Hand-over after the visit to the packing hall

The customer packs fruit, pastry and small wrapped goods with collaborative robots, and people work beside them. Hard jaws mark the goods. They need a two-finger soft pneumatic gripper that bends its fingers with air. We expect to sell 300 a year.

**Goods**
- 10 to 100 mm across.
- The heaviest weigh 300 g. They are dry boxes 40 mm wide and up to 55 mm tall, and can sit right up between the fingers.
- Goods of 70 mm and wider, held only by the finger ends and sometimes damp, weigh up to 150 g.
- The 10 mm pieces weigh up to 30 g.
- Everything hangs below the wrist, and the robot accelerates at no more than 2 m/s².
- Nothing may be bruised.

**Duty:** up to 20 picks a minute, 16 hours a day, 250 days a year. A set of fingers should last a year. The customer's fitter will change them on a bench with hand tools.

**Room and mass:** at most 125 mm from robot flange to fingertips, 105 mm wide with the air off, and 160 g.

**Robots:** three flange patterns are in use: ISO 9409-1-50-4-M6, 40-4-M6 and 31.5-4-M5. One gripper has to fit them all.

**Air:** a control box on the robot stand gives -0.5 to +1 bar through one 4 mm tube. Some lines will later add a suction cup with an M5 stem between the fingers, on its own air line.

**Hygiene:** whatever touches the goods must be fit for food, and a torn-off scrap must show up among them. The gripper is wiped with a damp cloth, not hosed.

Our works has general machining, sheet metal, welding and assembly. Regular suppliers cover plastic and rubber moulding, castings, printed parts, extrusions, surface treatment and catalogue pneumatics.

The designer's answer:

**What the fingers have to press**

I start with friction, taking 0.8 for dry goods on silicone and 0.5 for damp ones. The 300 g box at 2 m/s² pulls with 0.3 × 11.8 = 3.5 N. Two faces share it, so each finger must press with 3.5 / (2 × 0.8) = 2.2 N. Damp goods of 150 g held by the finger ends pull with 1.8 N and need 1.8 / (2 × 0.5) = 1.8 N a finger. That acts far from the root, so it will size the finger.

**Fingers that rest half open**

The tips must meet a 10 mm piece and also clear a 100 mm one. Air can work both ways: pressure curls a finger in, vacuum spreads it, and venting lets it spring back. The rest position should therefore lie between the two ends.

Parallel fingers are the simplest layout. To hold the 40 mm box at the roots they would stand about 41 mm apart. I estimate that vacuum moves each tip 23 mm outward, which gives 41 + 46 = 87 mm, too little for 100 mm goods. Moving the roots apart cures that, but then the 40 mm box is loose at the roots. I splay each finger by 15 degrees instead. The first ribs stand 41 mm apart and the tips 74 mm, and the same vacuum stroke opens the tips to about 120 mm.

The finger is 66.8 mm long below its socket. A 40 mm box stops at the socket mouths, which leaves about 63 mm down to the tips for goods 55 mm tall.

**A back that unfolds**

A plain silicone tube with a thick gripping side would be easier to mould. Closing takes about 34 degrees, or 0.59 rad. A smooth back 16 mm from the bending line would stretch by 9.4 mm over 50 mm, or 19%. At roughly 3 MPa for 55 Shore A, a strip 18 × 1.7 mm resists with about 17 N, or 0.28 N m. Pressure of 1 bar on a 16 × 14 mm chamber gives 22 N at 8 mm, or 0.18 N m. The tube would stall before it closed.

So the back has six folds that open instead of stretching. Their crests step down from about 19 mm to under 13 mm from the gripping face. The folds and most of the sides are 1.7 mm thick. The gripping wall is 3.4 mm, cut to 2.0 mm at seven round notches, and serves as the hinge. Seven ribs, 2 mm high, touch the goods. The chamber's long corners are rounded to 2 mm where the depth allows, because every stroke works the silicone there.

The chamber is the motor, and there is no gear or bearing. I rate it at 0.1 N m, with 0.11 N m at the supply's limit. From the first notch to the last rib is 53.8 mm, so 1.8 N there needs 0.097 N m. On an estimate, 3% in hand doesn't show enough: the torque must be measured, and the chamber enlarged if it falls short.

The material is blue food-grade silicone, transfer moulded in two halves round a core. At 600 fingers a year a mould is justified, and air strips the finger off the core through its open root.

**A root that seals and still comes off**

Bonding the finger in would seal well, but the fitter could not change it. An outside band would add width and a dirt trap. I put a rigid plug inside the root instead. The silicone ends in a lip 2.5 mm thick that closes over the plug's shoulder. One M3 screw through the socket roof draws the plug up until a 2.0 mm land meets the roof. The lip is then squeezed by a fifth however hard the screw is tightened.

One bar over the whole root, about 364 mm², pushes out with 36 N. On the 5.03 mm² of an M3 thread that is 7 MPa, but tightening adds more and the PA12 roof creeps under the washer, so a torque must be worked out. The screw engages 4.8 mm of thread. The plug is milled from aluminium 6061-T6, since land, shoulder and seal seat must agree in height.

**One base with the air inside**

The base holds both sockets, with their mouth centres 60 mm apart, and feeds both fingers from one port. The passage bends from the hub into two leaning roofs. In a milled block it would be crossed drillings with several plugs. At 300 a year I have the base laser sintered in PA12 with its passages: 3.6 mm for finger air and 3 mm for the suction line. It is built on its side, so that no layer steps cross a seal. The hub face is then milled, and the skin is melted shut and dip-coated, in the passages too. Brass heat-set inserts carry the M5 threads.

**Three robot faces on one disc**

A flange printed in one piece with the base would save a joint. But the 60 mm disc would hang over the finger screws, which sit about 24 mm from the axis, and no straight driver would reach them. So the adapter is separate, turned and milled from aluminium 6061-T6 and held by two M5 × 10 screws.

- **50 mm circle:** two M6 × 12 screws go up through the 5 mm disc and hold 7 mm in the robot.
- **40 mm circle:** cap screws go up beside the neck and take a ball-end key. Their 10 mm heads have no clearance at the neck's foot or the equally wide hub rim (20 - 15 - 5 = 0), so both must be cut back there.
- **31.5 mm circle:** no cap screw fits. Two M5 × 16 studs stand 6 mm deep in the robot and 5 mm out below the disc. The neck is cut away 10 mm high, so a 4.7 mm nut slides under each stud's end with 0.3 mm to spare if the stud is set by those 5 mm.

Two hollow spigots, 4.92 mm in 5 mm ports, carry the air and centre the adapter. They are 7 and 4 mm long. The suction port takes only 4.5 mm, so an adapter turned the wrong way stands 2.5 mm proud.

The single 4 mm tube enters a push-in fitting in the side of the neck. Its body is round and driven by an inner hexagon, because it lies only 1.1 mm under the disc and no spanner turns there. The suction line is plugged at both ends until a cup is fitted. The gripper has no cables.

**Putting it together and changing a finger**

Inserts and the centre plug go into the base first. Each finger is wetted with alcohol, pushed over its plug and given its screw seal. It then goes up into its socket and is drawn tight from above. Seals, adapter and hub screws follow, then a leak test at 1 bar. To change fingers, the fitter takes the gripper off the robot and the adapter off the hub, with its fitting left in.

**Check against the hand-over**

- **Length: met.** It is 107.6 mm at rest and about 110 mm when a finger passes the vertical (18.5 + 25 + 66.8), under the 125 mm allowed.
- **Width with air off: met,** at 92 mm of 105.
- **Mass: met,** at 140 g of 160.
- **Flanges: met** on the largest and smallest patterns, with two screws on the largest and two studs on the smallest. The 40 mm circle stays open until the neck and hub are cut back.
- **Air supply and later suction cup: met,** with one 4 mm fitting for both fingers, and an M5 thread with its own M5 port for the cup.
- **Finger change: met,** on the bench only, with keys and a spanner.
- **10 to 100 mm goods: to be tested.** I estimate tips 5 mm apart at 0.75 bar and 120 mm apart at 0.35 bar of vacuum.
- **300 g box: to be tested.** I estimate 4 N a finger against 2.2 N. If the box reaches only the second ribs, this falls to about 1.4 N and the box slips. It must go fully up.
- **150 g by the finger ends: to be tested.** I estimate 2 N against 1.8 N when damp.
- **30 g pieces: to be tested.** The need is 0.35 N / (2 × 0.5) = 0.35 N, against an estimated 0.6 N.
- **Pace: to be tested.** Sixty degrees at 120 degrees a second takes 0.5 s each way, or 1 s of a 3 s cycle.
- **A year's life: to be tested.** That is 20 × 60 × 16 × 250 = 4.8 million strokes. I estimate 56% peak stretch at 1 bar, close to the 60% I would allow. No fatigue data of the silicone backs either figure yet; I need them before the mould is cut.
- **Bruising and food approval: to be tested** on the real goods, the chosen silicone grade and the base's coating, which a 40 mm box touches at the socket mouths. The fingers are blue, but the coating is grey, so whether a chip of it shows must be tested too; if not, the base must be blue.
- **Damp wiping: to be tested.** The cloth must reach valleys up to 6 mm deep and only some 2.3 mm wide at the bottom between the folds; if it can't, they must be widened.

Three more points stay open. The grip relaxes if the air fails, as nothing locks the fingers. The control box needs a valve that traps the pressure. Safety beside people isn't shown: the robot's risk assessment must cover it, dropped goods included. And soft fingers sway: 150 g at the tips under 2 m/s² in the closing direction moves by an estimated 6 mm, so the robot should settle before it places; the customer must say what offset and wait are allowed.

design.py (build123d, millimetres) builds the pieces and their assembly, and ends with product, the parts list, where each made piece names the folder of its shop programs. Its other words: bodies: what moves as one, the first standing still; joins: how the copies of a body hold; joints: a tree, each at 0 in the pose drawn; cables: drawn only; order: each copy with the way it comes from, and how far; show: about six seconds of the product at work; stands: false if it is held, hung or bolted down; mounted: what a wall, door or bench holds; flexes: a piece that bends as the hinge; hosted: borne by the machine named in part_of; part_of: the larger machine; carries: the load of its use; yearly: how many are made in a year; spec: the ratings, loads, sizes and flows of such a product; drives: what moves each axis; tools: tool points with their payload.

FILE: design.py
"""Two-finger soft pneumatic gripper with its robot flange adapter."""

import math

from build123d import *


# Stance
HUB_Z = 89.1  # hub top over the fingertips
SPLAY = 15  # each finger leans out from the hub axis
ROOT_X = 20.4  # hub axis to the gripping face at the socket mouth
ROOT_DROP = 25  # hub top to that place

# Hub and bridge; heights are measured down from the hub top
HUB_D = 30
HUB_H = 8.3
WAIST_D = 26.6
WAIST_TOP = 9.7
WAIST_BOTTOM = 18.3
SHOULDER_R = 2.2
BRIDGE_W = 12
BRIDGE_BOTTOM = 22
BRIDGE_R = 2.3
NECK_R = 2.4
HUB_BLEND = 1.5

# Sockets. A D outline is (flat side, crown, width, corner radius), measured outward from the gripping face.
SOCKET = (-2.5, 22.4, 25, 3)
SOCKET_H = 20
CROWN = 1.2  # sockets and folds end in half an ellipse, this much deeper than half wide
LEAST_CORNER = 0.8
ROOF_R = 2.5
MOUTH_R = 0.6
SCREW_X = 9.4
CUFF = (-0.6, 19.9, 20.4, 1.5)
CUFF_PLAY = 0.1  # a side
POCKET_H = 12.5
LEAD_IN = 0.4

# Drain window beside the right socket; heights are measured up from the socket mouth
WINDOW_W = 2.7
WINDOW_BITE = 0.2  # into the socket's wall
WINDOW_TOP = 12.4
WINDOW_SILL = 6.4
WINDOW_TIP = 4.8  # leaves a sound wall under the window
WINDOW_WEB = 7  # stays in the middle of its upper half
WINDOW_WEB_FOOT = 16.2  # below the hub top
WINDOW_REACH = 8.4  # to each side

# Hub face. An O-ring is (bore, cord).
PORT_X = 7.3
BOLT_Y = 6
SQUEEZE = 0.2  # of every seal
RIM_SEAL = (27, 1.5)  # keeps dirt out of the joint and holds no pressure
PORT_SEAL = (5, 1.5)
PORT_SEAT_D = 8.5  # the seal fills 80% of the room round its spigot
SEAT_PLAY = 0.1  # a side, round the screw seal

# Heat-set inserts M5, short: two in the hub face, and one under the hub for an optional suction cup
INSERT_THREAD = (5, 0.8)
INSERT_D = 7.1  # over the knurl, which melts 0.35 into the wall of its hole
INSERT_ROOT_D = 6.5  # under the knurl
INSERT_L = 5.8
INSERT_PILOT = (6.3, 1)  # diameter and length
INSERT_HOLE = (6.4, 7)  # diameter and depth, from the insert's data sheet

# Air passages in the base
PORT_D = 5
PORT_RELIEF = 0.5  # the suction port narrows this far under its spigot
BRANCH_D = 3.6
BRANCH_DEPTH = 10  # leaves 2 mm or more of wall to the suction passage and the inserts
SUCTION_D = 3
SUCTION_Y = 6
SUCTION_DEPTHS = (3.5, 7.5, 12.5, 15.5)  # its bends
AIR_SLOT = (2.4, 5.1, 11)  # in the socket roof: from, to, length across the finger

# Finger. The folded back runs through these corners: (down from the socket mouth, out from the gripping face, radius).
FOLDS = [
    (-1, 19.7, 0), (0.3, 19.7, 1), (2.7, 17.9, 2.2),
    (3.1, 13.3, 1), (5.4, 13.3, 1), (6.0, 19.2, 2), (11.7, 19.0, 2),
    (11.9, 13.0, 1), (14.2, 13.0, 1), (15.2, 18.6, 2), (20.5, 18.3, 2),
    (20.7, 12.4, 1), (22.9, 12.4, 1), (24.2, 17.7, 2), (29.3, 17.2, 2),
    (29.5, 11.5, 1), (31.9, 11.5, 1), (33.2, 16.5, 2), (38.1, 15.9, 2),
    (38.3, 10.3, 1), (40.6, 10.2, 1), (42.1, 14.8, 2), (46.2, 14.2, 2),
    (47.4, 7.6, 0.6), (50.2, 12.9, 2.5), (53.6, 12.4, 3),
    (56.9, 5.4, 5),
]
FINGER_L = 66.8
ROOT_W = 19.8
TIP_W = 18
TIP_T = 4.5
TIP_FLAT = 62  # the back is flat from here on
TIP_SWEEP_R = 10
TIP_R = 2
EDGE_R = 0.6
SIDE_FLAT = (5, 3)  # the folds fade out this far from the gripping face: at the root, at the tip
BACK_FLAT = 0.8
ROOT_FLARE = 0.5  # the gripping face swells toward the cuff
BACK_STEPS = 16
CORNER_STEPS = 8
SECTION_STEP = 1
SECTION_FAN = 4  # steps over which the folds even out on the gripping face

# Gripping face
RIBS = 7
RIB_PITCH = 8.3
FIRST_NOTCH = 4.2
NOTCH_W = 3.5
NOTCH_DEPTH = 1.4
FIRST_RIB = 8.15
RIB_H = 2
RIB_FACE = 3.6
RIB_FOOT = 4.2
RIB_MARGIN = 0.8
RIB_R = 0.4

# Inside of the finger. These walls give the stroke and force under Work in silicone of 55 Shore A.
WALL = 1.7  # of folds and sides
GRIP_WALL = 3.4  # 2 at the notches
CHAMBER_END = (54.6, 6)
CHAMBER_R = 0.7
CHAMBER_CORNER = 2  # between the sides and the gripping wall, where every stroke works the silicone
CUFF_RISE = 0.2  # the cuff starts just inside the socket
CUFF_WALL = 1.6
LIP_T = 2.5
LIP_REACH = 1.4  # over the plug's shoulder

# Root plug
PLUG_BOTTOM = 1.5
PLUG_CORNER = 2.5
PLUG_NOSE = 1.8  # a side: the nose is smaller than the lip's opening, and spreads the lip as it goes in
NOSE_ANGLE = 30
LAND_D = 10  # leaves the lip room to bulge, and the air a way round
AIR_HOLE_D = 3
AIR_HOLE_AT = (4.9, 4.7)  # out from the gripping face, and to each side
PLUG_THREAD = (3, 0.5, 7)  # diameter, pitch, depth under the land
PLUG_DRILL = (2.5, 8.5)  # diameter, depth: blind, so that no air passes along the thread
SCREW_SEAL = (4, 1.5)

# Flange adapter; heights are measured up from the hub top
DISC_D = 60
DISC_T = 5
NECK_H = 13.5
BOSS_X = 16
BOSS_W = 10
BOSS_FLANK = 60  # sloped and rounded for the end mill
BOSS_R = 4
CUTOUT_Y = 9.5
CUTOUT_Z = 3.5
CUTOUT_R = 1
FLANGE_PCD = 50  # the bolt holes of ISO 9409-1-50-4-M6; the face has no spigot or pin
MIDDLE_PCD = 40  # ISO 9409-1-40-4-M6: its cap screws slide up along the hub, and take a ball-end key
# The small flange takes no screws: two studs ISO 4026 M5x16 stand 6 deep in it, and their ISO 4032 nuts slide into the cut-outs
# under the studs' ends. An open 8 mm spanner turns them there.
SMALL_PCD = 31.5  # ISO 9409-1-31.5-4-M5
M6_CLEAR = 6.4
M5_CLEAR = 5.3
M3_CLEAR = 3.4
COUNTERBORE_D = 9
COUNTERBORE_Z = 5
EDGE_BREAK = 0.3
INLET_Z = 7.5
INLET_SEAT_D = 7.4
INLET_THREAD = (5, 0.8, 7)  # M5 pneumatic port: diameter, pitch, depth
INLET_SEAL = (5, 1)
INLET_DRILL = 4.2
INLET_DEPTH = 10.5
RISER_D = 3
SPIGOT_L = (7, 4)  # finger port, suction port: the long one is too long for the suction port, so the adapter seats one way only
SPIGOT_PLAY = 0.08  # in the reamed ports
DRILL_POINT = 118

# Bought parts. A cap screw is (thread, length, head, key).
HUB_SCREW = (5, 10, 8.5, 4)
FLANGE_SCREW = (6, 12, 10, 5)
BUTTON_HEAD = (3, 5.7, 1.65, 0.25, 2)  # thread, head, head height, rim height, key
FINGER_SCREW_L = 14
WASHER = (3.2, 7, 0.5)
PORT_PLUG_L = 5

# Push-in fitting, of the round kind, since no spanner turns under the disc
FITTING_D = 9.8
FITTING_H = 14.5
TUBE_DEPTH = 15  # from the collar's top
FITTING_THREAD_L = 4
FITTING_KEY = 2.5
COLLAR_H = 2.2
COLLAR_BARB = 0.4
COLLAR_D = 8
SLEEVE_D = 5.9
SLEEVE_BORE = 6
TUBE_BORE = 4.2  # for 4 mm pneumatic tube

# Work
BAR = 1  # rated pressure
CLOSE = 34  # at 0.75 bar: the tips come within 5 mm of each other
SPREAD = 26  # at 0.35 bar of vacuum: the tips stand 120 apart
NEUTRAL_X = (NOTCH_DEPTH + GRIP_WALL) / 2  # the finger bends about the middle of the wall under its notches
PAYLOAD_KG = 0.3

ADAPTER_H = NECK_H + DISC_T
LAND_H = LIP_T * (1 - SQUEEZE)
SCREW_SEAT_D = SCREW_SEAL[0] + 2 * (SCREW_SEAL[1] + SEAT_PLAY)
SCREW_SEAT_DEPTH = SCREW_SEAL[1] * (1 - SQUEEZE)
INLET_SEAT_DEPTH = INLET_SEAL[1] * (1 - SQUEEZE)
PORT_SEAT_DEPTH = PORT_SEAL[1] * (1 - SQUEEZE)
SPIGOT_D = PORT_D - SPIGOT_PLAY
PLUG = (CUFF[0] + CUFF_WALL, CUFF[1] - CUFF_WALL, CUFF[2] - 2 * CUFF_WALL, PLUG_CORNER)
FOLDS_TOP = -FOLDS[0][0]
NOSE_H = PLUG_NOSE / math.tan(math.radians(NOSE_ANGLE))
UP = (Align.CENTER, Align.CENTER, Align.MIN)
DOWN = (Align.CENTER, Align.CENTER, Align.MAX)

# A finger's frame on the base: origin in the gripping face at the socket mouth, x outward, z up the finger.
RIGHT = Pos(ROOT_X, 0, -ROOT_DROP) * Rot(0, -SPLAY, 0)
LEFT = Rot(0, 0, 180) * RIGHT


def on_circle(diameter, count, start=0):
    return [(diameter / 2 * math.cos(a), diameter / 2 * math.sin(a)) for a in (math.radians(start + 360 * k / count) for k in range(count))]


M6_HOLES = on_circle(FLANGE_PCD, 4) + on_circle(MIDDLE_PCD, 4, 45)
M5_HOLES = on_circle(SMALL_PCD, 2, 90)
HUB_BOLTS = on_circle(2 * BOLT_Y, 2, 90)
PORTS = on_circle(2 * PORT_X, 2)
AIR_HOLES = [(AIR_HOLE_AT[0], side * AIR_HOLE_AT[1]) for side in (1, -1)]


def d_outline(size, grow=0.0):
    """The D of sockets, cuffs and plugs: flat toward the object, crowned outside."""
    inner, outer, half, corner = size[0] - grow, size[1] + grow, size[2] / 2 + grow, max(size[3] + grow, LEAST_CORNER)
    spring = outer - CROWN * half
    with BuildSketch(mode=Mode.PRIVATE) as outline:
        with BuildLine():
            FilletPolyline((spring, half), (inner, half), (inner, -half), (spring, -half), radius=corner)
            EllipticalCenterArc((spring, 0), CROWN * half, half, start_angle=-90, arc_size=180)
        make_face()
    return outline.sketch


def air_slot():
    near, far, length = AIR_SLOT
    with BuildSketch(mode=Mode.PRIVATE) as slot:
        with Locations(((near + far) / 2, 0)):
            RectangleRounded(far - near, length, LEAD_IN)
    return slot.sketch


def socket_arm():
    """One socket with its half of the bridge, in the finger's frame."""
    lean = math.radians(SPLAY)
    foot = (RIGHT.inverse() * Pos(0, 0, -BRIDGE_BOTTOM)).position
    with BuildPart(mode=Mode.PRIVATE) as arm:
        extrude(d_outline(SOCKET), SOCKET_H)
        with BuildSketch(Plane.XZ):
            Polygon((foot.X, foot.Z), (0, foot.Z + foot.X * math.tan(lean)), (0, SOCKET_H),
                    (foot.X + (SOCKET_H - foot.Z) * math.tan(lean), SOCKET_H), align=None)
        extrude(amount=BRIDGE_W / 2, both=True)
        underside = arm.faces().filter_by(Axis((0, 0, 0), (math.sin(lean), 0, math.cos(lean))))[0]
        fillet(underside.edges().filter_by(Axis.Y, reverse=True), BRIDGE_R)
        inner_wall = arm.edges().filter_by(lambda e: abs(e.center().X - SOCKET[0]) < 0.01 and abs(e.center().Y) < BRIDGE_W / 2 + 0.01)
        fillet(inner_wall.filter_by_position(Axis.Z, 1, SOCKET_H - 1), NECK_R)
        roof = arm.faces().filter_by(Plane.XY).sort_by(Axis.Z)[-1]
        fillet(roof.edges().sort_by(Axis.X)[1:], ROOF_R)
        fillet(arm.faces().filter_by(Plane.XY).sort_by(Axis.Z)[0].edges(), MOUTH_R)
    return arm.part


def drain_window():
    """Window along the socket's inner wall, in the finger's frame. It opens the pocket below the lip, so no seal depends on it."""
    near = SOCKET[0] + WINDOW_BITE
    far = near - WINDOW_W
    with BuildPart(mode=Mode.PRIVATE) as window:
        with BuildSketch(Plane.XZ):
            with BuildLine():
                Polyline((far, WINDOW_SILL), (far, WINDOW_TOP), (near, WINDOW_TOP), (near, WINDOW_TIP))
                RadiusArc((near, WINDOW_TIP), (far, WINDOW_SILL), -2 * NECK_R)
            make_face()
        extrude(amount=SOCKET[2] / 2, both=True)
        with Locations(RIGHT.inverse() * Pos(ROOT_X, 0, -WINDOW_WEB_FOOT)):
            Box(SOCKET[2], WINDOW_WEB, SOCKET_H, align=UP, mode=Mode.SUBTRACT)
        with BuildSketch(Plane.YZ.offset(near)):
            with Locations(*[(side * (BRIDGE_W / 2 + WINDOW_REACH) / 2, WINDOW_TIP) for side in (1, -1)]):
                Rectangle(WINDOW_REACH - BRIDGE_W / 2, POCKET_H - LIP_T - WINDOW_TIP, align=(Align.CENTER, Align.MIN))
        extrude(amount=CUFF[0] - near)
    return window.part


def make_base():
    with BuildPart() as base:
        with Locations(RIGHT, LEFT):
            add(socket_arm())

        # hub, blended into both arms
        with BuildSketch(Plane.XZ) as hub:
            Polygon((0, 0), (0, -WAIST_BOTTOM), (WAIST_D / 2, -WAIST_BOTTOM), (WAIST_D / 2, -WAIST_TOP),
                    (HUB_D / 2, -HUB_H), (HUB_D / 2, 0), align=None)
            fillet(hub.vertices().filter_by(lambda v: v.X > 0 and v.Y < 0), SHOULDER_R)
        revolve()
        fillet(base.edges(Select.NEW), HUB_BLEND)

        # step for the rim seal
        with BuildSketch():
            Circle(HUB_D)
            Circle(RIM_SEAL[0] / 2, mode=Mode.SUBTRACT)
        extrude(amount=-RIM_SEAL[1] * (1 - SQUEEZE), mode=Mode.SUBTRACT)

        # finger pockets, screw holes and air mouths
        roof_middle = (POCKET_H + SOCKET_H) / 2
        for frame in (RIGHT, LEFT):
            extrude(frame * d_outline(CUFF, CUFF_PLAY), POCKET_H, mode=Mode.SUBTRACT)
            loft([frame * d_outline(CUFF, CUFF_PLAY + LEAD_IN), frame * Pos(Z=LEAD_IN) * d_outline(CUFF, CUFF_PLAY)], ruled=True, mode=Mode.SUBTRACT)
            extrude(frame * Pos(Z=POCKET_H) * air_slot(), roof_middle - POCKET_H + BRANCH_D / 4, mode=Mode.SUBTRACT)
            with Locations(frame * Pos(SCREW_X, 0, SOCKET_H)):
                Hole(M3_CLEAR / 2, SOCKET_H - POCKET_H)
        add(RIGHT * drain_window(), mode=Mode.SUBTRACT)

        # finger air: down from the right port, then through both roofs
        mouth = (RIGHT * Pos(AIR_SLOT[1] - LEAD_IN, 0, roof_middle)).position
        knee = mouth.X - (mouth.Z + BRANCH_DEPTH) / math.tan(math.radians(SPLAY))
        with BuildLine() as branch:
            FilletPolyline((-mouth.X, 0, mouth.Z), (-knee, 0, -BRANCH_DEPTH), (knee, 0, -BRANCH_DEPTH), mouth, radius=2 * BRANCH_D)
        with BuildSketch(Plane(branch.line @ 0, z_dir=branch.line % 0)):
            Circle(BRANCH_D / 2)
        sweep(mode=Mode.SUBTRACT)
        with Locations((PORT_X, 0, 0)):
            Hole(PORT_D / 2, BRANCH_DEPTH)

        # suction: from the left port, round the finger air, to the thread under the hub
        first, second, third, last = SUCTION_DEPTHS
        with BuildLine() as suction:
            FilletPolyline((-PORT_X, 0, 0), (-PORT_X, 0, -first), (-PORT_X, SUCTION_Y, -second), (-PORT_X, SUCTION_Y, -third),
                           (-PORT_X / 2, SUCTION_Y / 2, -last), (0, 0, -last), radius=SUCTION_D)
        with BuildSketch(Plane(suction.line @ 0, z_dir=suction.line % 0)):
            Circle(SUCTION_D / 2)
        sweep(mode=Mode.SUBTRACT)

        # seats of the port seals, over the bores that take the adapter's spigots
        with Locations(*PORTS):
            Hole(PORT_SEAT_D / 2, PORT_SEAT_DEPTH)
        with Locations(*[(x, y, -PORT_SEAT_DEPTH) for x, y in PORTS]):
            CounterSinkHole(PORT_D / 2, PORT_D / 2 + EDGE_BREAK, min(SPIGOT_L) + PORT_RELIEF - PORT_SEAT_DEPTH, 90)

        # holes of the inserts
        with Locations(*[Pos(x, y) for x, y in HUB_BOLTS], Pos(0, 0, -BRIDGE_BOTTOM) * Rot(180, 0, 0)):
            CounterSinkHole(INSERT_HOLE[0] / 2, INSERT_HOLE[0] / 2 + EDGE_BREAK, INSERT_HOLE[1], 90)
    return base.part


def finger_width(down):
    return ROOT_W + (TIP_W - ROOT_W) * down / FINGER_L


def back_axes(down, depth):
    """Half axes (deep, wide) of the two quarter ellipses that round the back of the skin."""
    width, side = finger_width(down), SIDE_FLAT[0] + (SIDE_FLAT[1] - SIDE_FLAT[0]) * down / FINGER_L
    deep = min(CROWN * width / 2, max(depth - side, depth / 2))
    return deep, min(CROWN * deep, (width - BACK_FLAT) / 2)


def corner_start(back, radius):
    """How far along the sides and back the round of a corner begins, so that it is tangent to them and to the gripping face."""
    reach = radius
    for _ in range(CORNER_STEPS):
        reach += radius * (1 + abs(back.tangent_at(reach / back.length).Y)) - back.position_at(reach / back.length).X
    return reach


def finger_section(face_point, back_point, width, chamber=False):
    """A slice between two points (down, out): square at the gripping face, round at the back. The chamber's back is the skin's, one wall further in."""
    way = Vector(back_point[1] - face_point[1], 0, face_point[0] - back_point[0])
    depth = way.length
    plane = Plane((face_point[1], 0, -face_point[0]), x_dir=way, z_dir=way.cross(Vector(0, 1, 0)))
    if chamber:
        deep, wide = (axis - WALL for axis in back_axes(face_point[0], GRIP_WALL + depth + WALL))
        sunk = max(0, deep - depth + 1.5 * EDGE_R)  # near the tip the round reaches into the gripping wall, and the chamber narrows
        deep, width = deep - sunk, width - 1.5 * sunk
        wide = min(wide, (width - BACK_FLAT) / 2)
        corner = min(CHAMBER_CORNER, 0.4 * depth)
    else:
        deep, wide = back_axes(face_point[0], depth)
        corner = min(EDGE_R, depth / 4)
    spring, flat, half = depth - deep, width / 2 - wide, width / 2
    with BuildLine(mode=Mode.PRIVATE) as back:
        Line((0, -half), (spring, -half))
        EllipticalCenterArc((spring, -flat), deep, wide, start_angle=-90, arc_size=90)
        Line((depth, -flat), (depth, flat))
        EllipticalCenterArc((spring, flat), deep, wide, start_angle=0, arc_size=90)
        Line((spring, half), (0, half))
    wire = back.wire()
    start = corner_start(wire, corner)
    step = (wire.length - 2 * start) / BACK_STEPS
    points = sorted(wire.positions([(start + k * step) / wire.length for k in range(BACK_STEPS + 1)]), key=lambda p: math.atan2(p.Y, p.X))
    out, across, _ = map(abs, wire.tangent_at(start / wire.length))
    edge = points[-1].Y - corner * out
    with BuildSketch(plane, mode=Mode.PRIVATE) as section:
        with BuildLine():
            tangents = [(side * step * out, step * across) for side in (1, -1)]
            add(Edge.make_spline(points, tangents, parameters=list(range(BACK_STEPS + 1)), scale=False))  # sides and back as one smooth curve
            RadiusArc(points[-1], (0, edge), -corner)
            Line((0, edge), (0, -edge))
            RadiusArc((0, -edge), points[0], -corner)
        make_face()
    return section.sketch


def bellows(corners, chamber=False):
    """A loft through slices at even steps along a folded back. They fan out a little, so that the folds fade toward the gripping face."""
    with BuildLine(mode=Mode.PRIVATE) as back:
        FilletPolyline([c[:2] for c in corners], radius=[c[2] for c in corners[1:-1]])
    count = round(back.wire().length / SECTION_STEP)
    points = sorted(back.wire().positions([i / count for i in range(count + 1)]), key=lambda p: p.X)
    slices = []
    for i, point in enumerate(points):
        reach = min(SECTION_FAN, i, count - i)
        down = sum(p.X for p in points[i - reach:i + reach + 1]) / (2 * reach + 1)
        face = GRIP_WALL if chamber else -ROOT_FLARE * max(0, (FIRST_NOTCH - down) / (FIRST_NOTCH - points[0].X))
        width = finger_width(down) - 2 * WALL * chamber
        slices.append(finger_section((down, face), (point.X, point.Y), width, chamber).wire())
    return Solid.make_loft(slices)


def chamber_corners():
    """The folded back, one wall further in; the chamber ends in the last fold."""
    corners = [(FOLDS[0][0], FOLDS[0][1] - WALL, 0)]
    for before, corner, after in zip(FOLDS, FOLDS[1:], FOLDS[2:]):
        here = Vector(corner[:2])
        first, second = (here - Vector(before[:2])).normalized(), (Vector(after[:2]) - here).normalized()
        mitre = (first + second) * (WALL / (1 + first.dot(second)))
        valley = first.cross(second).Z > 0
        corners.append((here.X + mitre.Y, here.Y - mitre.X, corner[2] + WALL if valley else CHAMBER_R))
    return corners + [(*CHAMBER_END, 0)]


def folded_body():
    """The folded part of the finger, round its air chamber."""
    skin = bellows(FOLDS + [(TIP_FLAT, TIP_T, TIP_SWEEP_R), (FINGER_L - TIP_R, TIP_T, 0)])
    chamber = bellows(chamber_corners(), chamber=True)
    *outside, outer_mouth = skin.faces().sort_by(Axis.Z)
    *inside, inner_mouth = chamber.faces().sort_by(Axis.Z)
    rim = Face(outer_mouth.outer_wire(), [inner_mouth.outer_wire()])
    return Solid(Shell([*outside, rim, *inside]))


def grip_rib(down):
    with BuildPart(mode=Mode.PRIVATE) as rib:
        with BuildSketch(Plane.XZ):
            with Locations((0, -down)):
                Polygon((0, RIB_FOOT / 2), (-RIB_H, RIB_FACE / 2), (-RIB_H, -RIB_FACE / 2), (0, -RIB_FOOT / 2), align=None)
        extrude(amount=finger_width(down) / 2 - RIB_MARGIN, both=True)
        fillet(rib.edges() - rib.faces().sort_by(Axis.X)[-1].edges(), RIB_R)
    return rib.part


def plug_body(top):
    """The D of the root plug with its tapered nose, up to this height."""
    with BuildPart(mode=Mode.PRIVATE) as body:
        with BuildSketch(Plane.XY.offset(PLUG_BOTTOM)):
            add(d_outline(PLUG))
        extrude(amount=top - PLUG_BOTTOM)
        nose = body.faces().sort_by(Axis.Z)[0]
        chamfer(nose.edges(), PLUG_NOSE, NOSE_H, reference=nose)
    return body.part


def make_finger():
    lip_seat = POCKET_H - LAND_H - (LIP_T - LAND_H) / 2  # the lip is drawn as moulded, so it presses on plug and roof alike
    straight = FINGER_L - TIP_R
    with BuildPart() as finger:
        add(folded_body())
        mouth = Face(finger.faces().sort_by(Axis.Z)[-1].inner_wires()[0])

        # rounded tip
        ends = [(straight + TIP_R * math.sin(a), TIP_R * (1 - math.cos(a))) for a in map(math.radians, (0, 20, 40, 60, 80))]
        loft([finger_section((down, inset), (down, TIP_T - inset), finger_width(straight) - 2 * inset) for down, inset in ends])

        # notches in the gripping face, where the finger bends
        notch_r = NOTCH_DEPTH / 2 + NOTCH_W**2 / (8 * NOTCH_DEPTH)
        with BuildSketch(Plane.XZ):
            with Locations(*[(NOTCH_DEPTH - notch_r, -FIRST_NOTCH - k * RIB_PITCH) for k in range(RIBS)]):
                Circle(notch_r)
        extrude(amount=ROOT_W, both=True, mode=Mode.SUBTRACT)

        # gripping ribs
        add([grip_rib(FIRST_RIB + k * RIB_PITCH) for k in range(RIBS)])

        # cuff, which thickens round the plug's nose, and its sealing lip
        with BuildPart() as cuff:
            with BuildSketch(Plane.XY.offset(CUFF_RISE)):
                add(d_outline(CUFF))
            extrude(amount=lip_seat + LIP_T - CUFF_RISE)
            chamfer(cuff.faces().sort_by(Axis.Z)[-1].edges(), LEAD_IN)

            # room for the plug; the chamber runs straight up into it, with no ledge to start a tear
            add(plug_body(lip_seat), mode=Mode.SUBTRACT)
            extrude(mouth, lip_seat - FOLDS_TOP, dir=(0, 0, 1), mode=Mode.SUBTRACT)
            extrude(d_outline(PLUG), FOLDS_TOP, mode=Mode.SUBTRACT)

            # opening of the lip
            with BuildSketch(Plane.XY.offset(lip_seat)):
                add(d_outline(PLUG, -LIP_REACH))
            extrude(amount=LIP_T, mode=Mode.SUBTRACT)
            chamfer(cuff.faces().sort_by(Axis.Z)[-1].inner_wires()[0].edges(), EDGE_BREAK)
    return finger.part


def neck_outline():
    """The round neck with a flat boss for each air port."""
    run = HUB_D / 4
    flare = BOSS_W / 2 + run / math.tan(math.radians(BOSS_FLANK))
    with BuildSketch(mode=Mode.PRIVATE) as neck:
        Polygon((BOSS_X, -BOSS_W / 2), (BOSS_X, BOSS_W / 2), (BOSS_X - run, flare), (BOSS_X - run, -flare), align=None)
        mirror(about=Plane.YZ)
        Circle(HUB_D / 2)
        fillet(neck.vertices().filter_by(lambda v: abs(math.hypot(v.X, v.Y) - HUB_D / 2) < 0.01), BOSS_R)
    return neck.sketch


def drill_point(diameter):
    return diameter / 2 / math.tan(math.radians(DRILL_POINT / 2))


def drilled(diameter, depth):
    """A blind hole down from z = 0, with the drill's point under it."""
    with BuildPart(mode=Mode.PRIVATE) as hole:
        with BuildSketch(Plane.XZ):
            Polygon((0, 0), (0, -depth - drill_point(diameter)), (diameter / 2, -depth), (diameter / 2, 0), align=None)
        revolve()
    return hole.part


def make_root_plug():
    """Sits in the cuff, under the lip. Its land meets the socket roof when the lip and the screw seal are squeezed by a fifth."""
    shoulder = POCKET_H - LAND_H
    with BuildPart() as plug:
        add(plug_body(shoulder))
        with Locations((SCREW_X, 0, shoulder)):
            Cylinder(LAND_D / 2, LAND_H, align=UP)

        # air holes
        with Locations(*[Pos(x, y, PLUG_BOTTOM) * Rot(180, 0, 0) for x, y in AIR_HOLES]):
            CounterSinkHole(AIR_HOLE_D / 2, AIR_HOLE_D / 2 + EDGE_BREAK, shoulder - PLUG_BOTTOM, 90)

        # thread of the finger screw, under the seat of its seal
        with Locations((SCREW_X, 0, POCKET_H)):
            CounterBoreHole(PLUG_THREAD[0] / 2, SCREW_SEAT_D / 2, SCREW_SEAT_DEPTH, PLUG_THREAD[2])
            add(drilled(*PLUG_DRILL), mode=Mode.SUBTRACT)
    return plug.part


def make_adapter():
    with BuildPart() as adapter:
        with Locations((0, 0, NECK_H)):
            Cylinder(DISC_D / 2, DISC_T, align=UP)
        chamfer(adapter.edges().filter_by(GeomType.CIRCLE), EDGE_BREAK)
        extrude(neck_outline(), NECK_H, dir=(0, 0, 1))

        # cut-outs for the nuts of the small flange
        with BuildSketch(Plane.YZ) as cut_outs:
            with Locations(*[(side * (CUTOUT_Y + HUB_D / 4), CUTOUT_Z) for side in (1, -1)]):
                Rectangle(HUB_D / 2, NECK_H - CUTOUT_Z, align=(Align.CENTER, Align.MIN))
            fillet(cut_outs.vertices().group_by(Axis.Y)[0], CUTOUT_R)
        extrude(amount=HUB_D / 2, both=True, mode=Mode.SUBTRACT)

        # hollow spigots, which centre and clock the adapter in the hub's ports
        for port, length in zip(PORTS, SPIGOT_L):
            with Locations(port):
                add_shank(SPIGOT_D, length)

        with Locations((0, 0, ADAPTER_H)):
            with Locations(*M6_HOLES):
                CounterSinkHole(M6_CLEAR / 2, M6_CLEAR / 2 + EDGE_BREAK, DISC_T, 90)
            with Locations(*M5_HOLES):
                CounterSinkHole(M5_CLEAR / 2, M5_CLEAR / 2 + EDGE_BREAK, DISC_T, 90)
            with Locations(*HUB_BOLTS):
                CounterSinkHole(COUNTERBORE_D / 2, COUNTERBORE_D / 2 + EDGE_BREAK, ADAPTER_H - COUNTERBORE_Z, 90)
                Hole(M5_CLEAR / 2, ADAPTER_H)

        # side ports, each meeting a riser from the hub face
        with Locations(*[Pos(side * BOSS_X, 0, INLET_Z) * Rot(0, side * 90, 0) for side in (1, -1)]):
            CounterBoreHole(INLET_THREAD[0] / 2, INLET_SEAT_D / 2, INLET_SEAT_DEPTH, INLET_THREAD[2])
            add(drilled(INLET_DRILL, INLET_DEPTH), mode=Mode.SUBTRACT)
        with Locations(*[Pos(x, y, -max(SPIGOT_L)) * Rot(180, 0, 0) for x, y in PORTS]):
            add(drilled(RISER_D, max(SPIGOT_L) + INLET_Z), mode=Mode.SUBTRACT)
    return adapter.part


def add_shank(d, length):
    with BuildPart(mode=Mode.PRIVATE) as shank:
        Cylinder(d / 2, length, align=DOWN)
        chamfer(shank.edges().sort_by(Axis.Z)[0], d / 10)
    add(shank.part)


def cut_key_socket(across, top, depth):
    with BuildSketch(mode=Mode.PRIVATE) as key:
        RegularPolygon(across / 2, 6, major_radius=False)
    extrude(Pos(Z=top) * key.sketch, -depth, mode=Mode.SUBTRACT)


def make_cap_screw(d, length, head, key):
    """ISO 4762."""
    with BuildPart() as screw:
        Cylinder(head / 2, d, align=UP)
        chamfer(screw.edges().sort_by(Axis.Z)[-1], d / 12)
        add_shank(d, length)
        cut_key_socket(key, d, 0.55 * d)
    return screw.part


def make_finger_screw():
    """ISO 7380 M3."""
    d, head, high, rim, key = BUTTON_HEAD
    with BuildPart() as screw:
        with BuildSketch(Plane.XZ):
            with BuildLine():
                Polyline((0.65 * key, high), (0, high), (0, 0), (head / 2, 0), (head / 2, rim))
                RadiusArc((head / 2, rim), (0.65 * key, high), -d)
            make_face()
        revolve()
        add_shank(d, FINGER_SCREW_L)
        cut_key_socket(key, high, 1)
    return screw.part


def make_port_plug():
    """ISO 4026 M5."""
    with BuildPart() as plug:
        add_shank(INLET_THREAD[0], PORT_PLUG_L)
        cut_key_socket(FITTING_KEY, 0, PORT_PLUG_L / 2)
    return plug.part


def make_washer():
    """ISO 7089 M3."""
    with BuildPart() as washer:
        Cylinder(WASHER[1] / 2, WASHER[2], align=UP)
        Hole(WASHER[0] / 2)
    return washer.part


def make_insert():
    """Heat-set insert, which starts on its pilot."""
    with BuildPart() as insert:
        Cylinder(INSERT_PILOT[0] / 2, INSERT_L, align=DOWN)
        Cylinder(INSERT_ROOT_D / 2, INSERT_L - INSERT_PILOT[1], align=DOWN)
        Cone(INSERT_ROOT_D / 2, INSERT_D / 2, (INSERT_D - INSERT_ROOT_D) / 2, align=DOWN)
        Hole(INSERT_THREAD[0] / 2)
    return insert.part


def make_o_ring(bore, cord):
    with BuildPart() as ring:
        Torus((bore + cord) / 2, cord / 2)
    return ring.part


def make_fitting():
    """Round push-in fitting, driven by a hexagon in its bore."""
    with BuildPart() as body:
        Cylinder(FITTING_D / 2, FITTING_H, align=UP)
        chamfer(body.edges().sort_by(Axis.Z)[-1], LEAD_IN)
        add_shank(INLET_THREAD[0], FITTING_THREAD_L)
        with Locations((0, 0, FITTING_H)):
            CounterBoreHole(TUBE_BORE / 2, SLEEVE_BORE / 2, FITTING_H / 2, TUBE_DEPTH - COLLAR_H)
        with Locations((0, 0, FITTING_H - 2 * COLLAR_H)):
            Cylinder(SLEEVE_BORE / 2 + COLLAR_BARB, COLLAR_H, mode=Mode.SUBTRACT)
        cut_key_socket(FITTING_KEY, FITTING_H, FITTING_H + FITTING_THREAD_L)
    return body.part


def make_fitting_collar():
    with BuildPart() as collar:
        with Locations((0, 0, FITTING_H + COLLAR_H)):
            Cylinder(COLLAR_D / 2, COLLAR_H / 2, align=DOWN)
            chamfer(collar.edges().sort_by(Axis.Z)[-1], EDGE_BREAK)
            Cylinder(SLEEVE_D / 2, 3 * COLLAR_H, align=DOWN)
        with Locations((0, 0, FITTING_H - 1.5 * COLLAR_H)):
            Cylinder(SLEEVE_D / 2 + COLLAR_BARB, COLLAR_H / 2, align=DOWN)
        with Locations((0, 0, FITTING_H + COLLAR_H)):
            Hole(TUBE_BORE / 2, FITTING_H)
    return collar.part


def seal_depth(cord):
    """From a sealing face down to the middle of its squeezed O-ring."""
    return cord * (1 - SQUEEZE) / 2


HUB = Pos(0, 0, HUB_Z)
ROOTS = [HUB * RIGHT, HUB * LEFT]
INLET = HUB * Pos(BOSS_X, 0, INLET_Z) * Rot(0, 90, 0)
SPARE_PORT = HUB * Pos(-BOSS_X, 0, INLET_Z) * Rot(0, -90, 0)
UNDER_HUB = HUB * Pos(0, 0, -BRIDGE_BOTTOM) * Rot(180, 0, 0)

if __name__ == "__main__":
    finger, root_plug, finger_screw, washer = make_finger(), make_root_plug(), make_finger_screw(), make_washer()
    insert, screw_seal, port_seal = make_insert(), make_o_ring(*SCREW_SEAL), make_o_ring(*PORT_SEAL)
    hub_screw, flange_screw, port_plug = make_cap_screw(*HUB_SCREW), make_cap_screw(*FLANGE_SCREW), make_port_plug()
    assembly = Compound(children=[
        HUB * make_base(),  # Base-1
        *[root * finger for root in ROOTS],  # Finger
        *[root * root_plug for root in ROOTS],  # Root plug
        *[root * Pos(SCREW_X, 0, POCKET_H - seal_depth(SCREW_SEAL[1])) * screw_seal for root in ROOTS],  # Screw seal
        *[root * Pos(SCREW_X, 0, SOCKET_H) * washer for root in ROOTS],  # Washer
        *[root * Pos(SCREW_X, 0, SOCKET_H + WASHER[2]) * finger_screw for root in ROOTS],  # Finger screw
        *[HUB * Pos(x, y, 0) * insert for x, y in HUB_BOLTS],  # Hub insert
        UNDER_HUB * insert,  # Centre insert-1
        *[HUB * Pos(x, y, -seal_depth(PORT_SEAL[1])) * port_seal for x, y in PORTS],  # Port seal
        HUB * Pos(Z=-seal_depth(RIM_SEAL[1])) * make_o_ring(*RIM_SEAL),  # Rim seal-1
        HUB * make_adapter(),  # Adapter-1
        *[HUB * Pos(x, y, COUNTERBORE_Z) * hub_screw for x, y in HUB_BOLTS],  # Hub screw
        *[HUB * Pos(x, y, NECK_H) * Rot(180, 0, 0) * flange_screw for x, y in on_circle(FLANGE_PCD, 2, 90)],  # Flange screw
        INLET * make_fitting(),  # Fitting-1
        INLET * make_fitting_collar(),  # Fitting collar-1
        INLET * Pos(Z=-seal_depth(INLET_SEAL[1])) * make_o_ring(*INLET_SEAL),  # Inlet seal-1
        *[place * port_plug for place in (SPARE_PORT * Pos(Z=-INLET_SEAT_DEPTH), UNDER_HUB)],  # Port plug
    ])

FINGERS = (("right finger", 1, [0, 1, 0]), ("left finger", 2, [0, -1, 0]))  # joint, copy number, axis that closes it
LAST_RIB = Pos(-RIB_H, 0, -FIRST_RIB - (RIBS - 1) * RIB_PITCH)
LAST_FOLD = Pos(CHAMBER_END[1], 0, RIB_PITCH / 2 - CHAMBER_END[0])
FITTING = "push-in pneumatic fitting M5, 4 mm tube, straight, round body with inner hexagon, 10 bar"
INSERT = {"bought": "heat-set insert M5 x 5.8, knurl 7.1, for a 6.4 hole", "material": "brass", "finish": "nickel", "grams": 0.7,
          "threads": [{"male": False, "d": INSERT_THREAD[0], "pitch": INSERT_THREAD[1], "from": [0, 0, 0], "to": [0, 0, -INSERT_L]}]}
STAINLESS = {"material": "stainless steel 304", "finish": "stainless steel"}
SEAL = {"material": "rubber NBR", "finish": "#454545 rubber"}


def finger_steps(k, root):
    """The finger, held by its cuff and wetted with alcohol, is pushed onto the plug's nose until the lip closes behind the shoulder.
    Then it goes up into its socket and is drawn tight from above."""
    up = (root * Pos(Z=1)).position - root.position
    return [
        {"group": f"finger {k}", "steps": [
            {"put": [f"Root plug-{k}"]},
            {"put": [f"Finger-{k}"], "from": -up, "travel": 20},
            {"put": [f"Screw seal-{k}"], "from": up, "travel": 10}]},
        {"put": [f"@finger {k}"], "from": -up, "travel": 20},
        {"put": [f"Washer-{k}"], "from": up, "travel": 10},
        {"put": [f"Finger screw-{k}"], "from": up, "travel": 20},
    ]


product = {
    "name": "Two-finger soft pneumatic gripper",
    "yearly": 300,
    "pieces": {
        # The sintered skin is melted shut and then dip-coated, in the passages too
        "Base": {"folder": "base", "material": "PA12", "finish": "#62625f paint"},
        "Finger": {"folder": "finger", "material": "silicone", "finish": "#22607f rubber"},
        "Root plug": {"folder": "root_plug", "material": "aluminium 6061-T6", "finish": "anodised aluminium",
                      "threads": [{"male": False, "d": PLUG_THREAD[0], "pitch": PLUG_THREAD[1],
                                   "from": [SCREW_X, 0, POCKET_H - SCREW_SEAT_DEPTH], "to": [SCREW_X, 0, POCKET_H - PLUG_THREAD[2]]}]},
        "Adapter": {"folder": "adapter", "material": "aluminium 6061-T6", "finish": "anodised aluminium"},
        "Hub insert": INSERT,
        "Centre insert": INSERT,
        "Screw seal": {"bought": "ORING 4x1.5", **SEAL},
        "Inlet seal": {"bought": "ORING 5x1", **SEAL},
        "Port seal": {"bought": "ORING 5x1.5", **SEAL},
        "Rim seal": {"bought": "ORING 27x1.5", **SEAL},
        "Washer": {"bought": "ISO7089 M3", **STAINLESS},
        "Finger screw": {"bought": "ISO7380 M3x14", **STAINLESS},
        "Hub screw": {"bought": "ISO4762 M5x10", **STAINLESS},
        "Flange screw": {"bought": "ISO4762 M6x12", "hosted": True, **STAINLESS},
        "Port plug": {"bought": "ISO4026 M5x5", "material": "stainless steel 304", "finish": "blackened steel"},
        "Fitting": {"bought": FITTING, "material": "brass", "finish": "nickel", "grams": 6,
                    "threads": [{"male": True, "d": INLET_THREAD[0], "pitch": INLET_THREAD[1], "from": [0, 0, 0], "to": [0, 0, -FITTING_THREAD_L]}]},
        "Fitting collar": {"bought": FITTING, "material": "pom", "finish": "blue plastic", "grams": 0.14},
    },
    "bodies": {"base": ["Base-1"], **{name: [f"Finger-{k}"] for name, k, _ in FINGERS}},
    "joins": [
        ["Hub insert-1", "Base-1", "press"],
        ["Hub insert-2", "Base-1", "press"],
        ["Centre insert-1", "Base-1", "press"],
        ["Fitting collar-1", "Fitting-1", "snap"],
    ],
    # Each finger bends along its whole length, from the first notch on, while its cuff stays clamped in the socket.
    "joints": [{"name": name, "type": "hinge", "on": "base", "moves": name, "at": (ROOTS[k - 1] * Pos(NEUTRAL_X, 0, -FIRST_NOTCH)).position,
                "axis": axis, "range": [-SPREAD, CLOSE], "flexes": f"Finger-{k}"} for name, k, axis in FINGERS],
    # At 1 bar a finger presses with 4 N along a 40 mm box, and with 2 N where only its last rib pinches a 70 mm box.
    "drives": [{"joint": name, "by": [f"Root plug-{k}", f"Finger-{k}"], "rated": 0.1, "peak": 0.11, "speed": 120} for name, k, _ in FINGERS],
    "tools": [{"on": f"Finger-{k}", "at": (ROOTS[k - 1] * LAST_RIB).position, "payload_kg": PAYLOAD_KG / len(FINGERS)} for _, k, _ in FINGERS],
    # Supply: air at -0.5 to +1 bar from a separate control box, which holds the valves, the relief valve, the ejector, the sensor and the stop.
    # Its 4 mm tube ends at the fitting. From there: right riser and spigot, branch in the base, both root plugs, both chambers.
    # The left port feeds the thread under the hub; without a suction cup both its ends are plugged. Nothing in the gripper is electric.
    "cables": [],
    # The adapter seats only with its long spigot in the finger port. The finished gripper is tested for leaks at 1 bar.
    # Fingers are changed on the bench, as they are fitted: the adapter comes off with its fitting left in, a straight driver
    # reaches both finger screws, and the spigots bring the adapter back to its place. A spare finger comes with its plug in.
    "order": [
        {"put": ["Base-1"]},
        {"put": ["Hub insert-1", "Hub insert-2"], "from": [0, 0, 1], "travel": 15},
        {"put": ["Centre insert-1"], "from": [0, 0, -1], "travel": 15},
        {"put": ["Port plug-2"], "from": [0, 0, -1], "travel": 15},
        *[step for k, root in enumerate(ROOTS, 1) for step in finger_steps(k, root)],
        {"put": ["Port seal-1", "Port seal-2", "Rim seal-1"], "from": [0, 0, 1], "travel": 10},
        {"group": "adapter", "steps": [
            {"put": ["Adapter-1"]},
            {"put": ["Port plug-1"], "from": [-1, 0, 0], "travel": 25},
            {"put": ["Inlet seal-1"], "from": [1, 0, 0], "travel": 25},
            {"put": ["Fitting-1", "Fitting collar-1"], "from": [1, 0, 0], "travel": 25}]},
        {"put": ["@adapter"], "from": [0, 0, 1], "travel": 20},
        {"put": ["Hub screw-1", "Hub screw-2"], "from": [0, 0, 1], "travel": 30},
        {"put": ["Flange screw-1", "Flange screw-2"], "from": [0, 0, -1], "travel": 15},
    ],
    # Vacuum spreads the fingers, pressure closes them and holds, and venting lets them spring back.
    "show": [{"move": {name: angle for name, _, _ in FINGERS}, "seconds": seconds}
             for angle, seconds in ((-SPREAD, 1.5), (CLOSE, 2), (CLOSE, 1), (0, 1.5))],
    "carries": [{"on": ["Finger-1", "Finger-2"], "newtons": 9.81 * PAYLOAD_KG}],
    "stands": False,
    "mounted": ["Adapter-1", "Flange screw-1", "Flange screw-2"],
    "part_of": "robot arm",
    "spec": {
        "grams": 140,
        "mates": [["Adapter-1", f"PCD {pcd}"] for pcd in (FLANGE_PCD, MIDDLE_PCD, SMALL_PCD)],
        "loads": [{"in": copy, "bar": BAR} for copy in ("Base-1", "Finger-1", "Finger-2")],
        "flows": [{"of": "air", "bar": BAR, "in": (INLET * Pos(Z=FITTING_H)).position, "out": (root * LAST_FOLD).position, "bore": FITTING_KEY}
                  for root in ROOTS],
    },
}
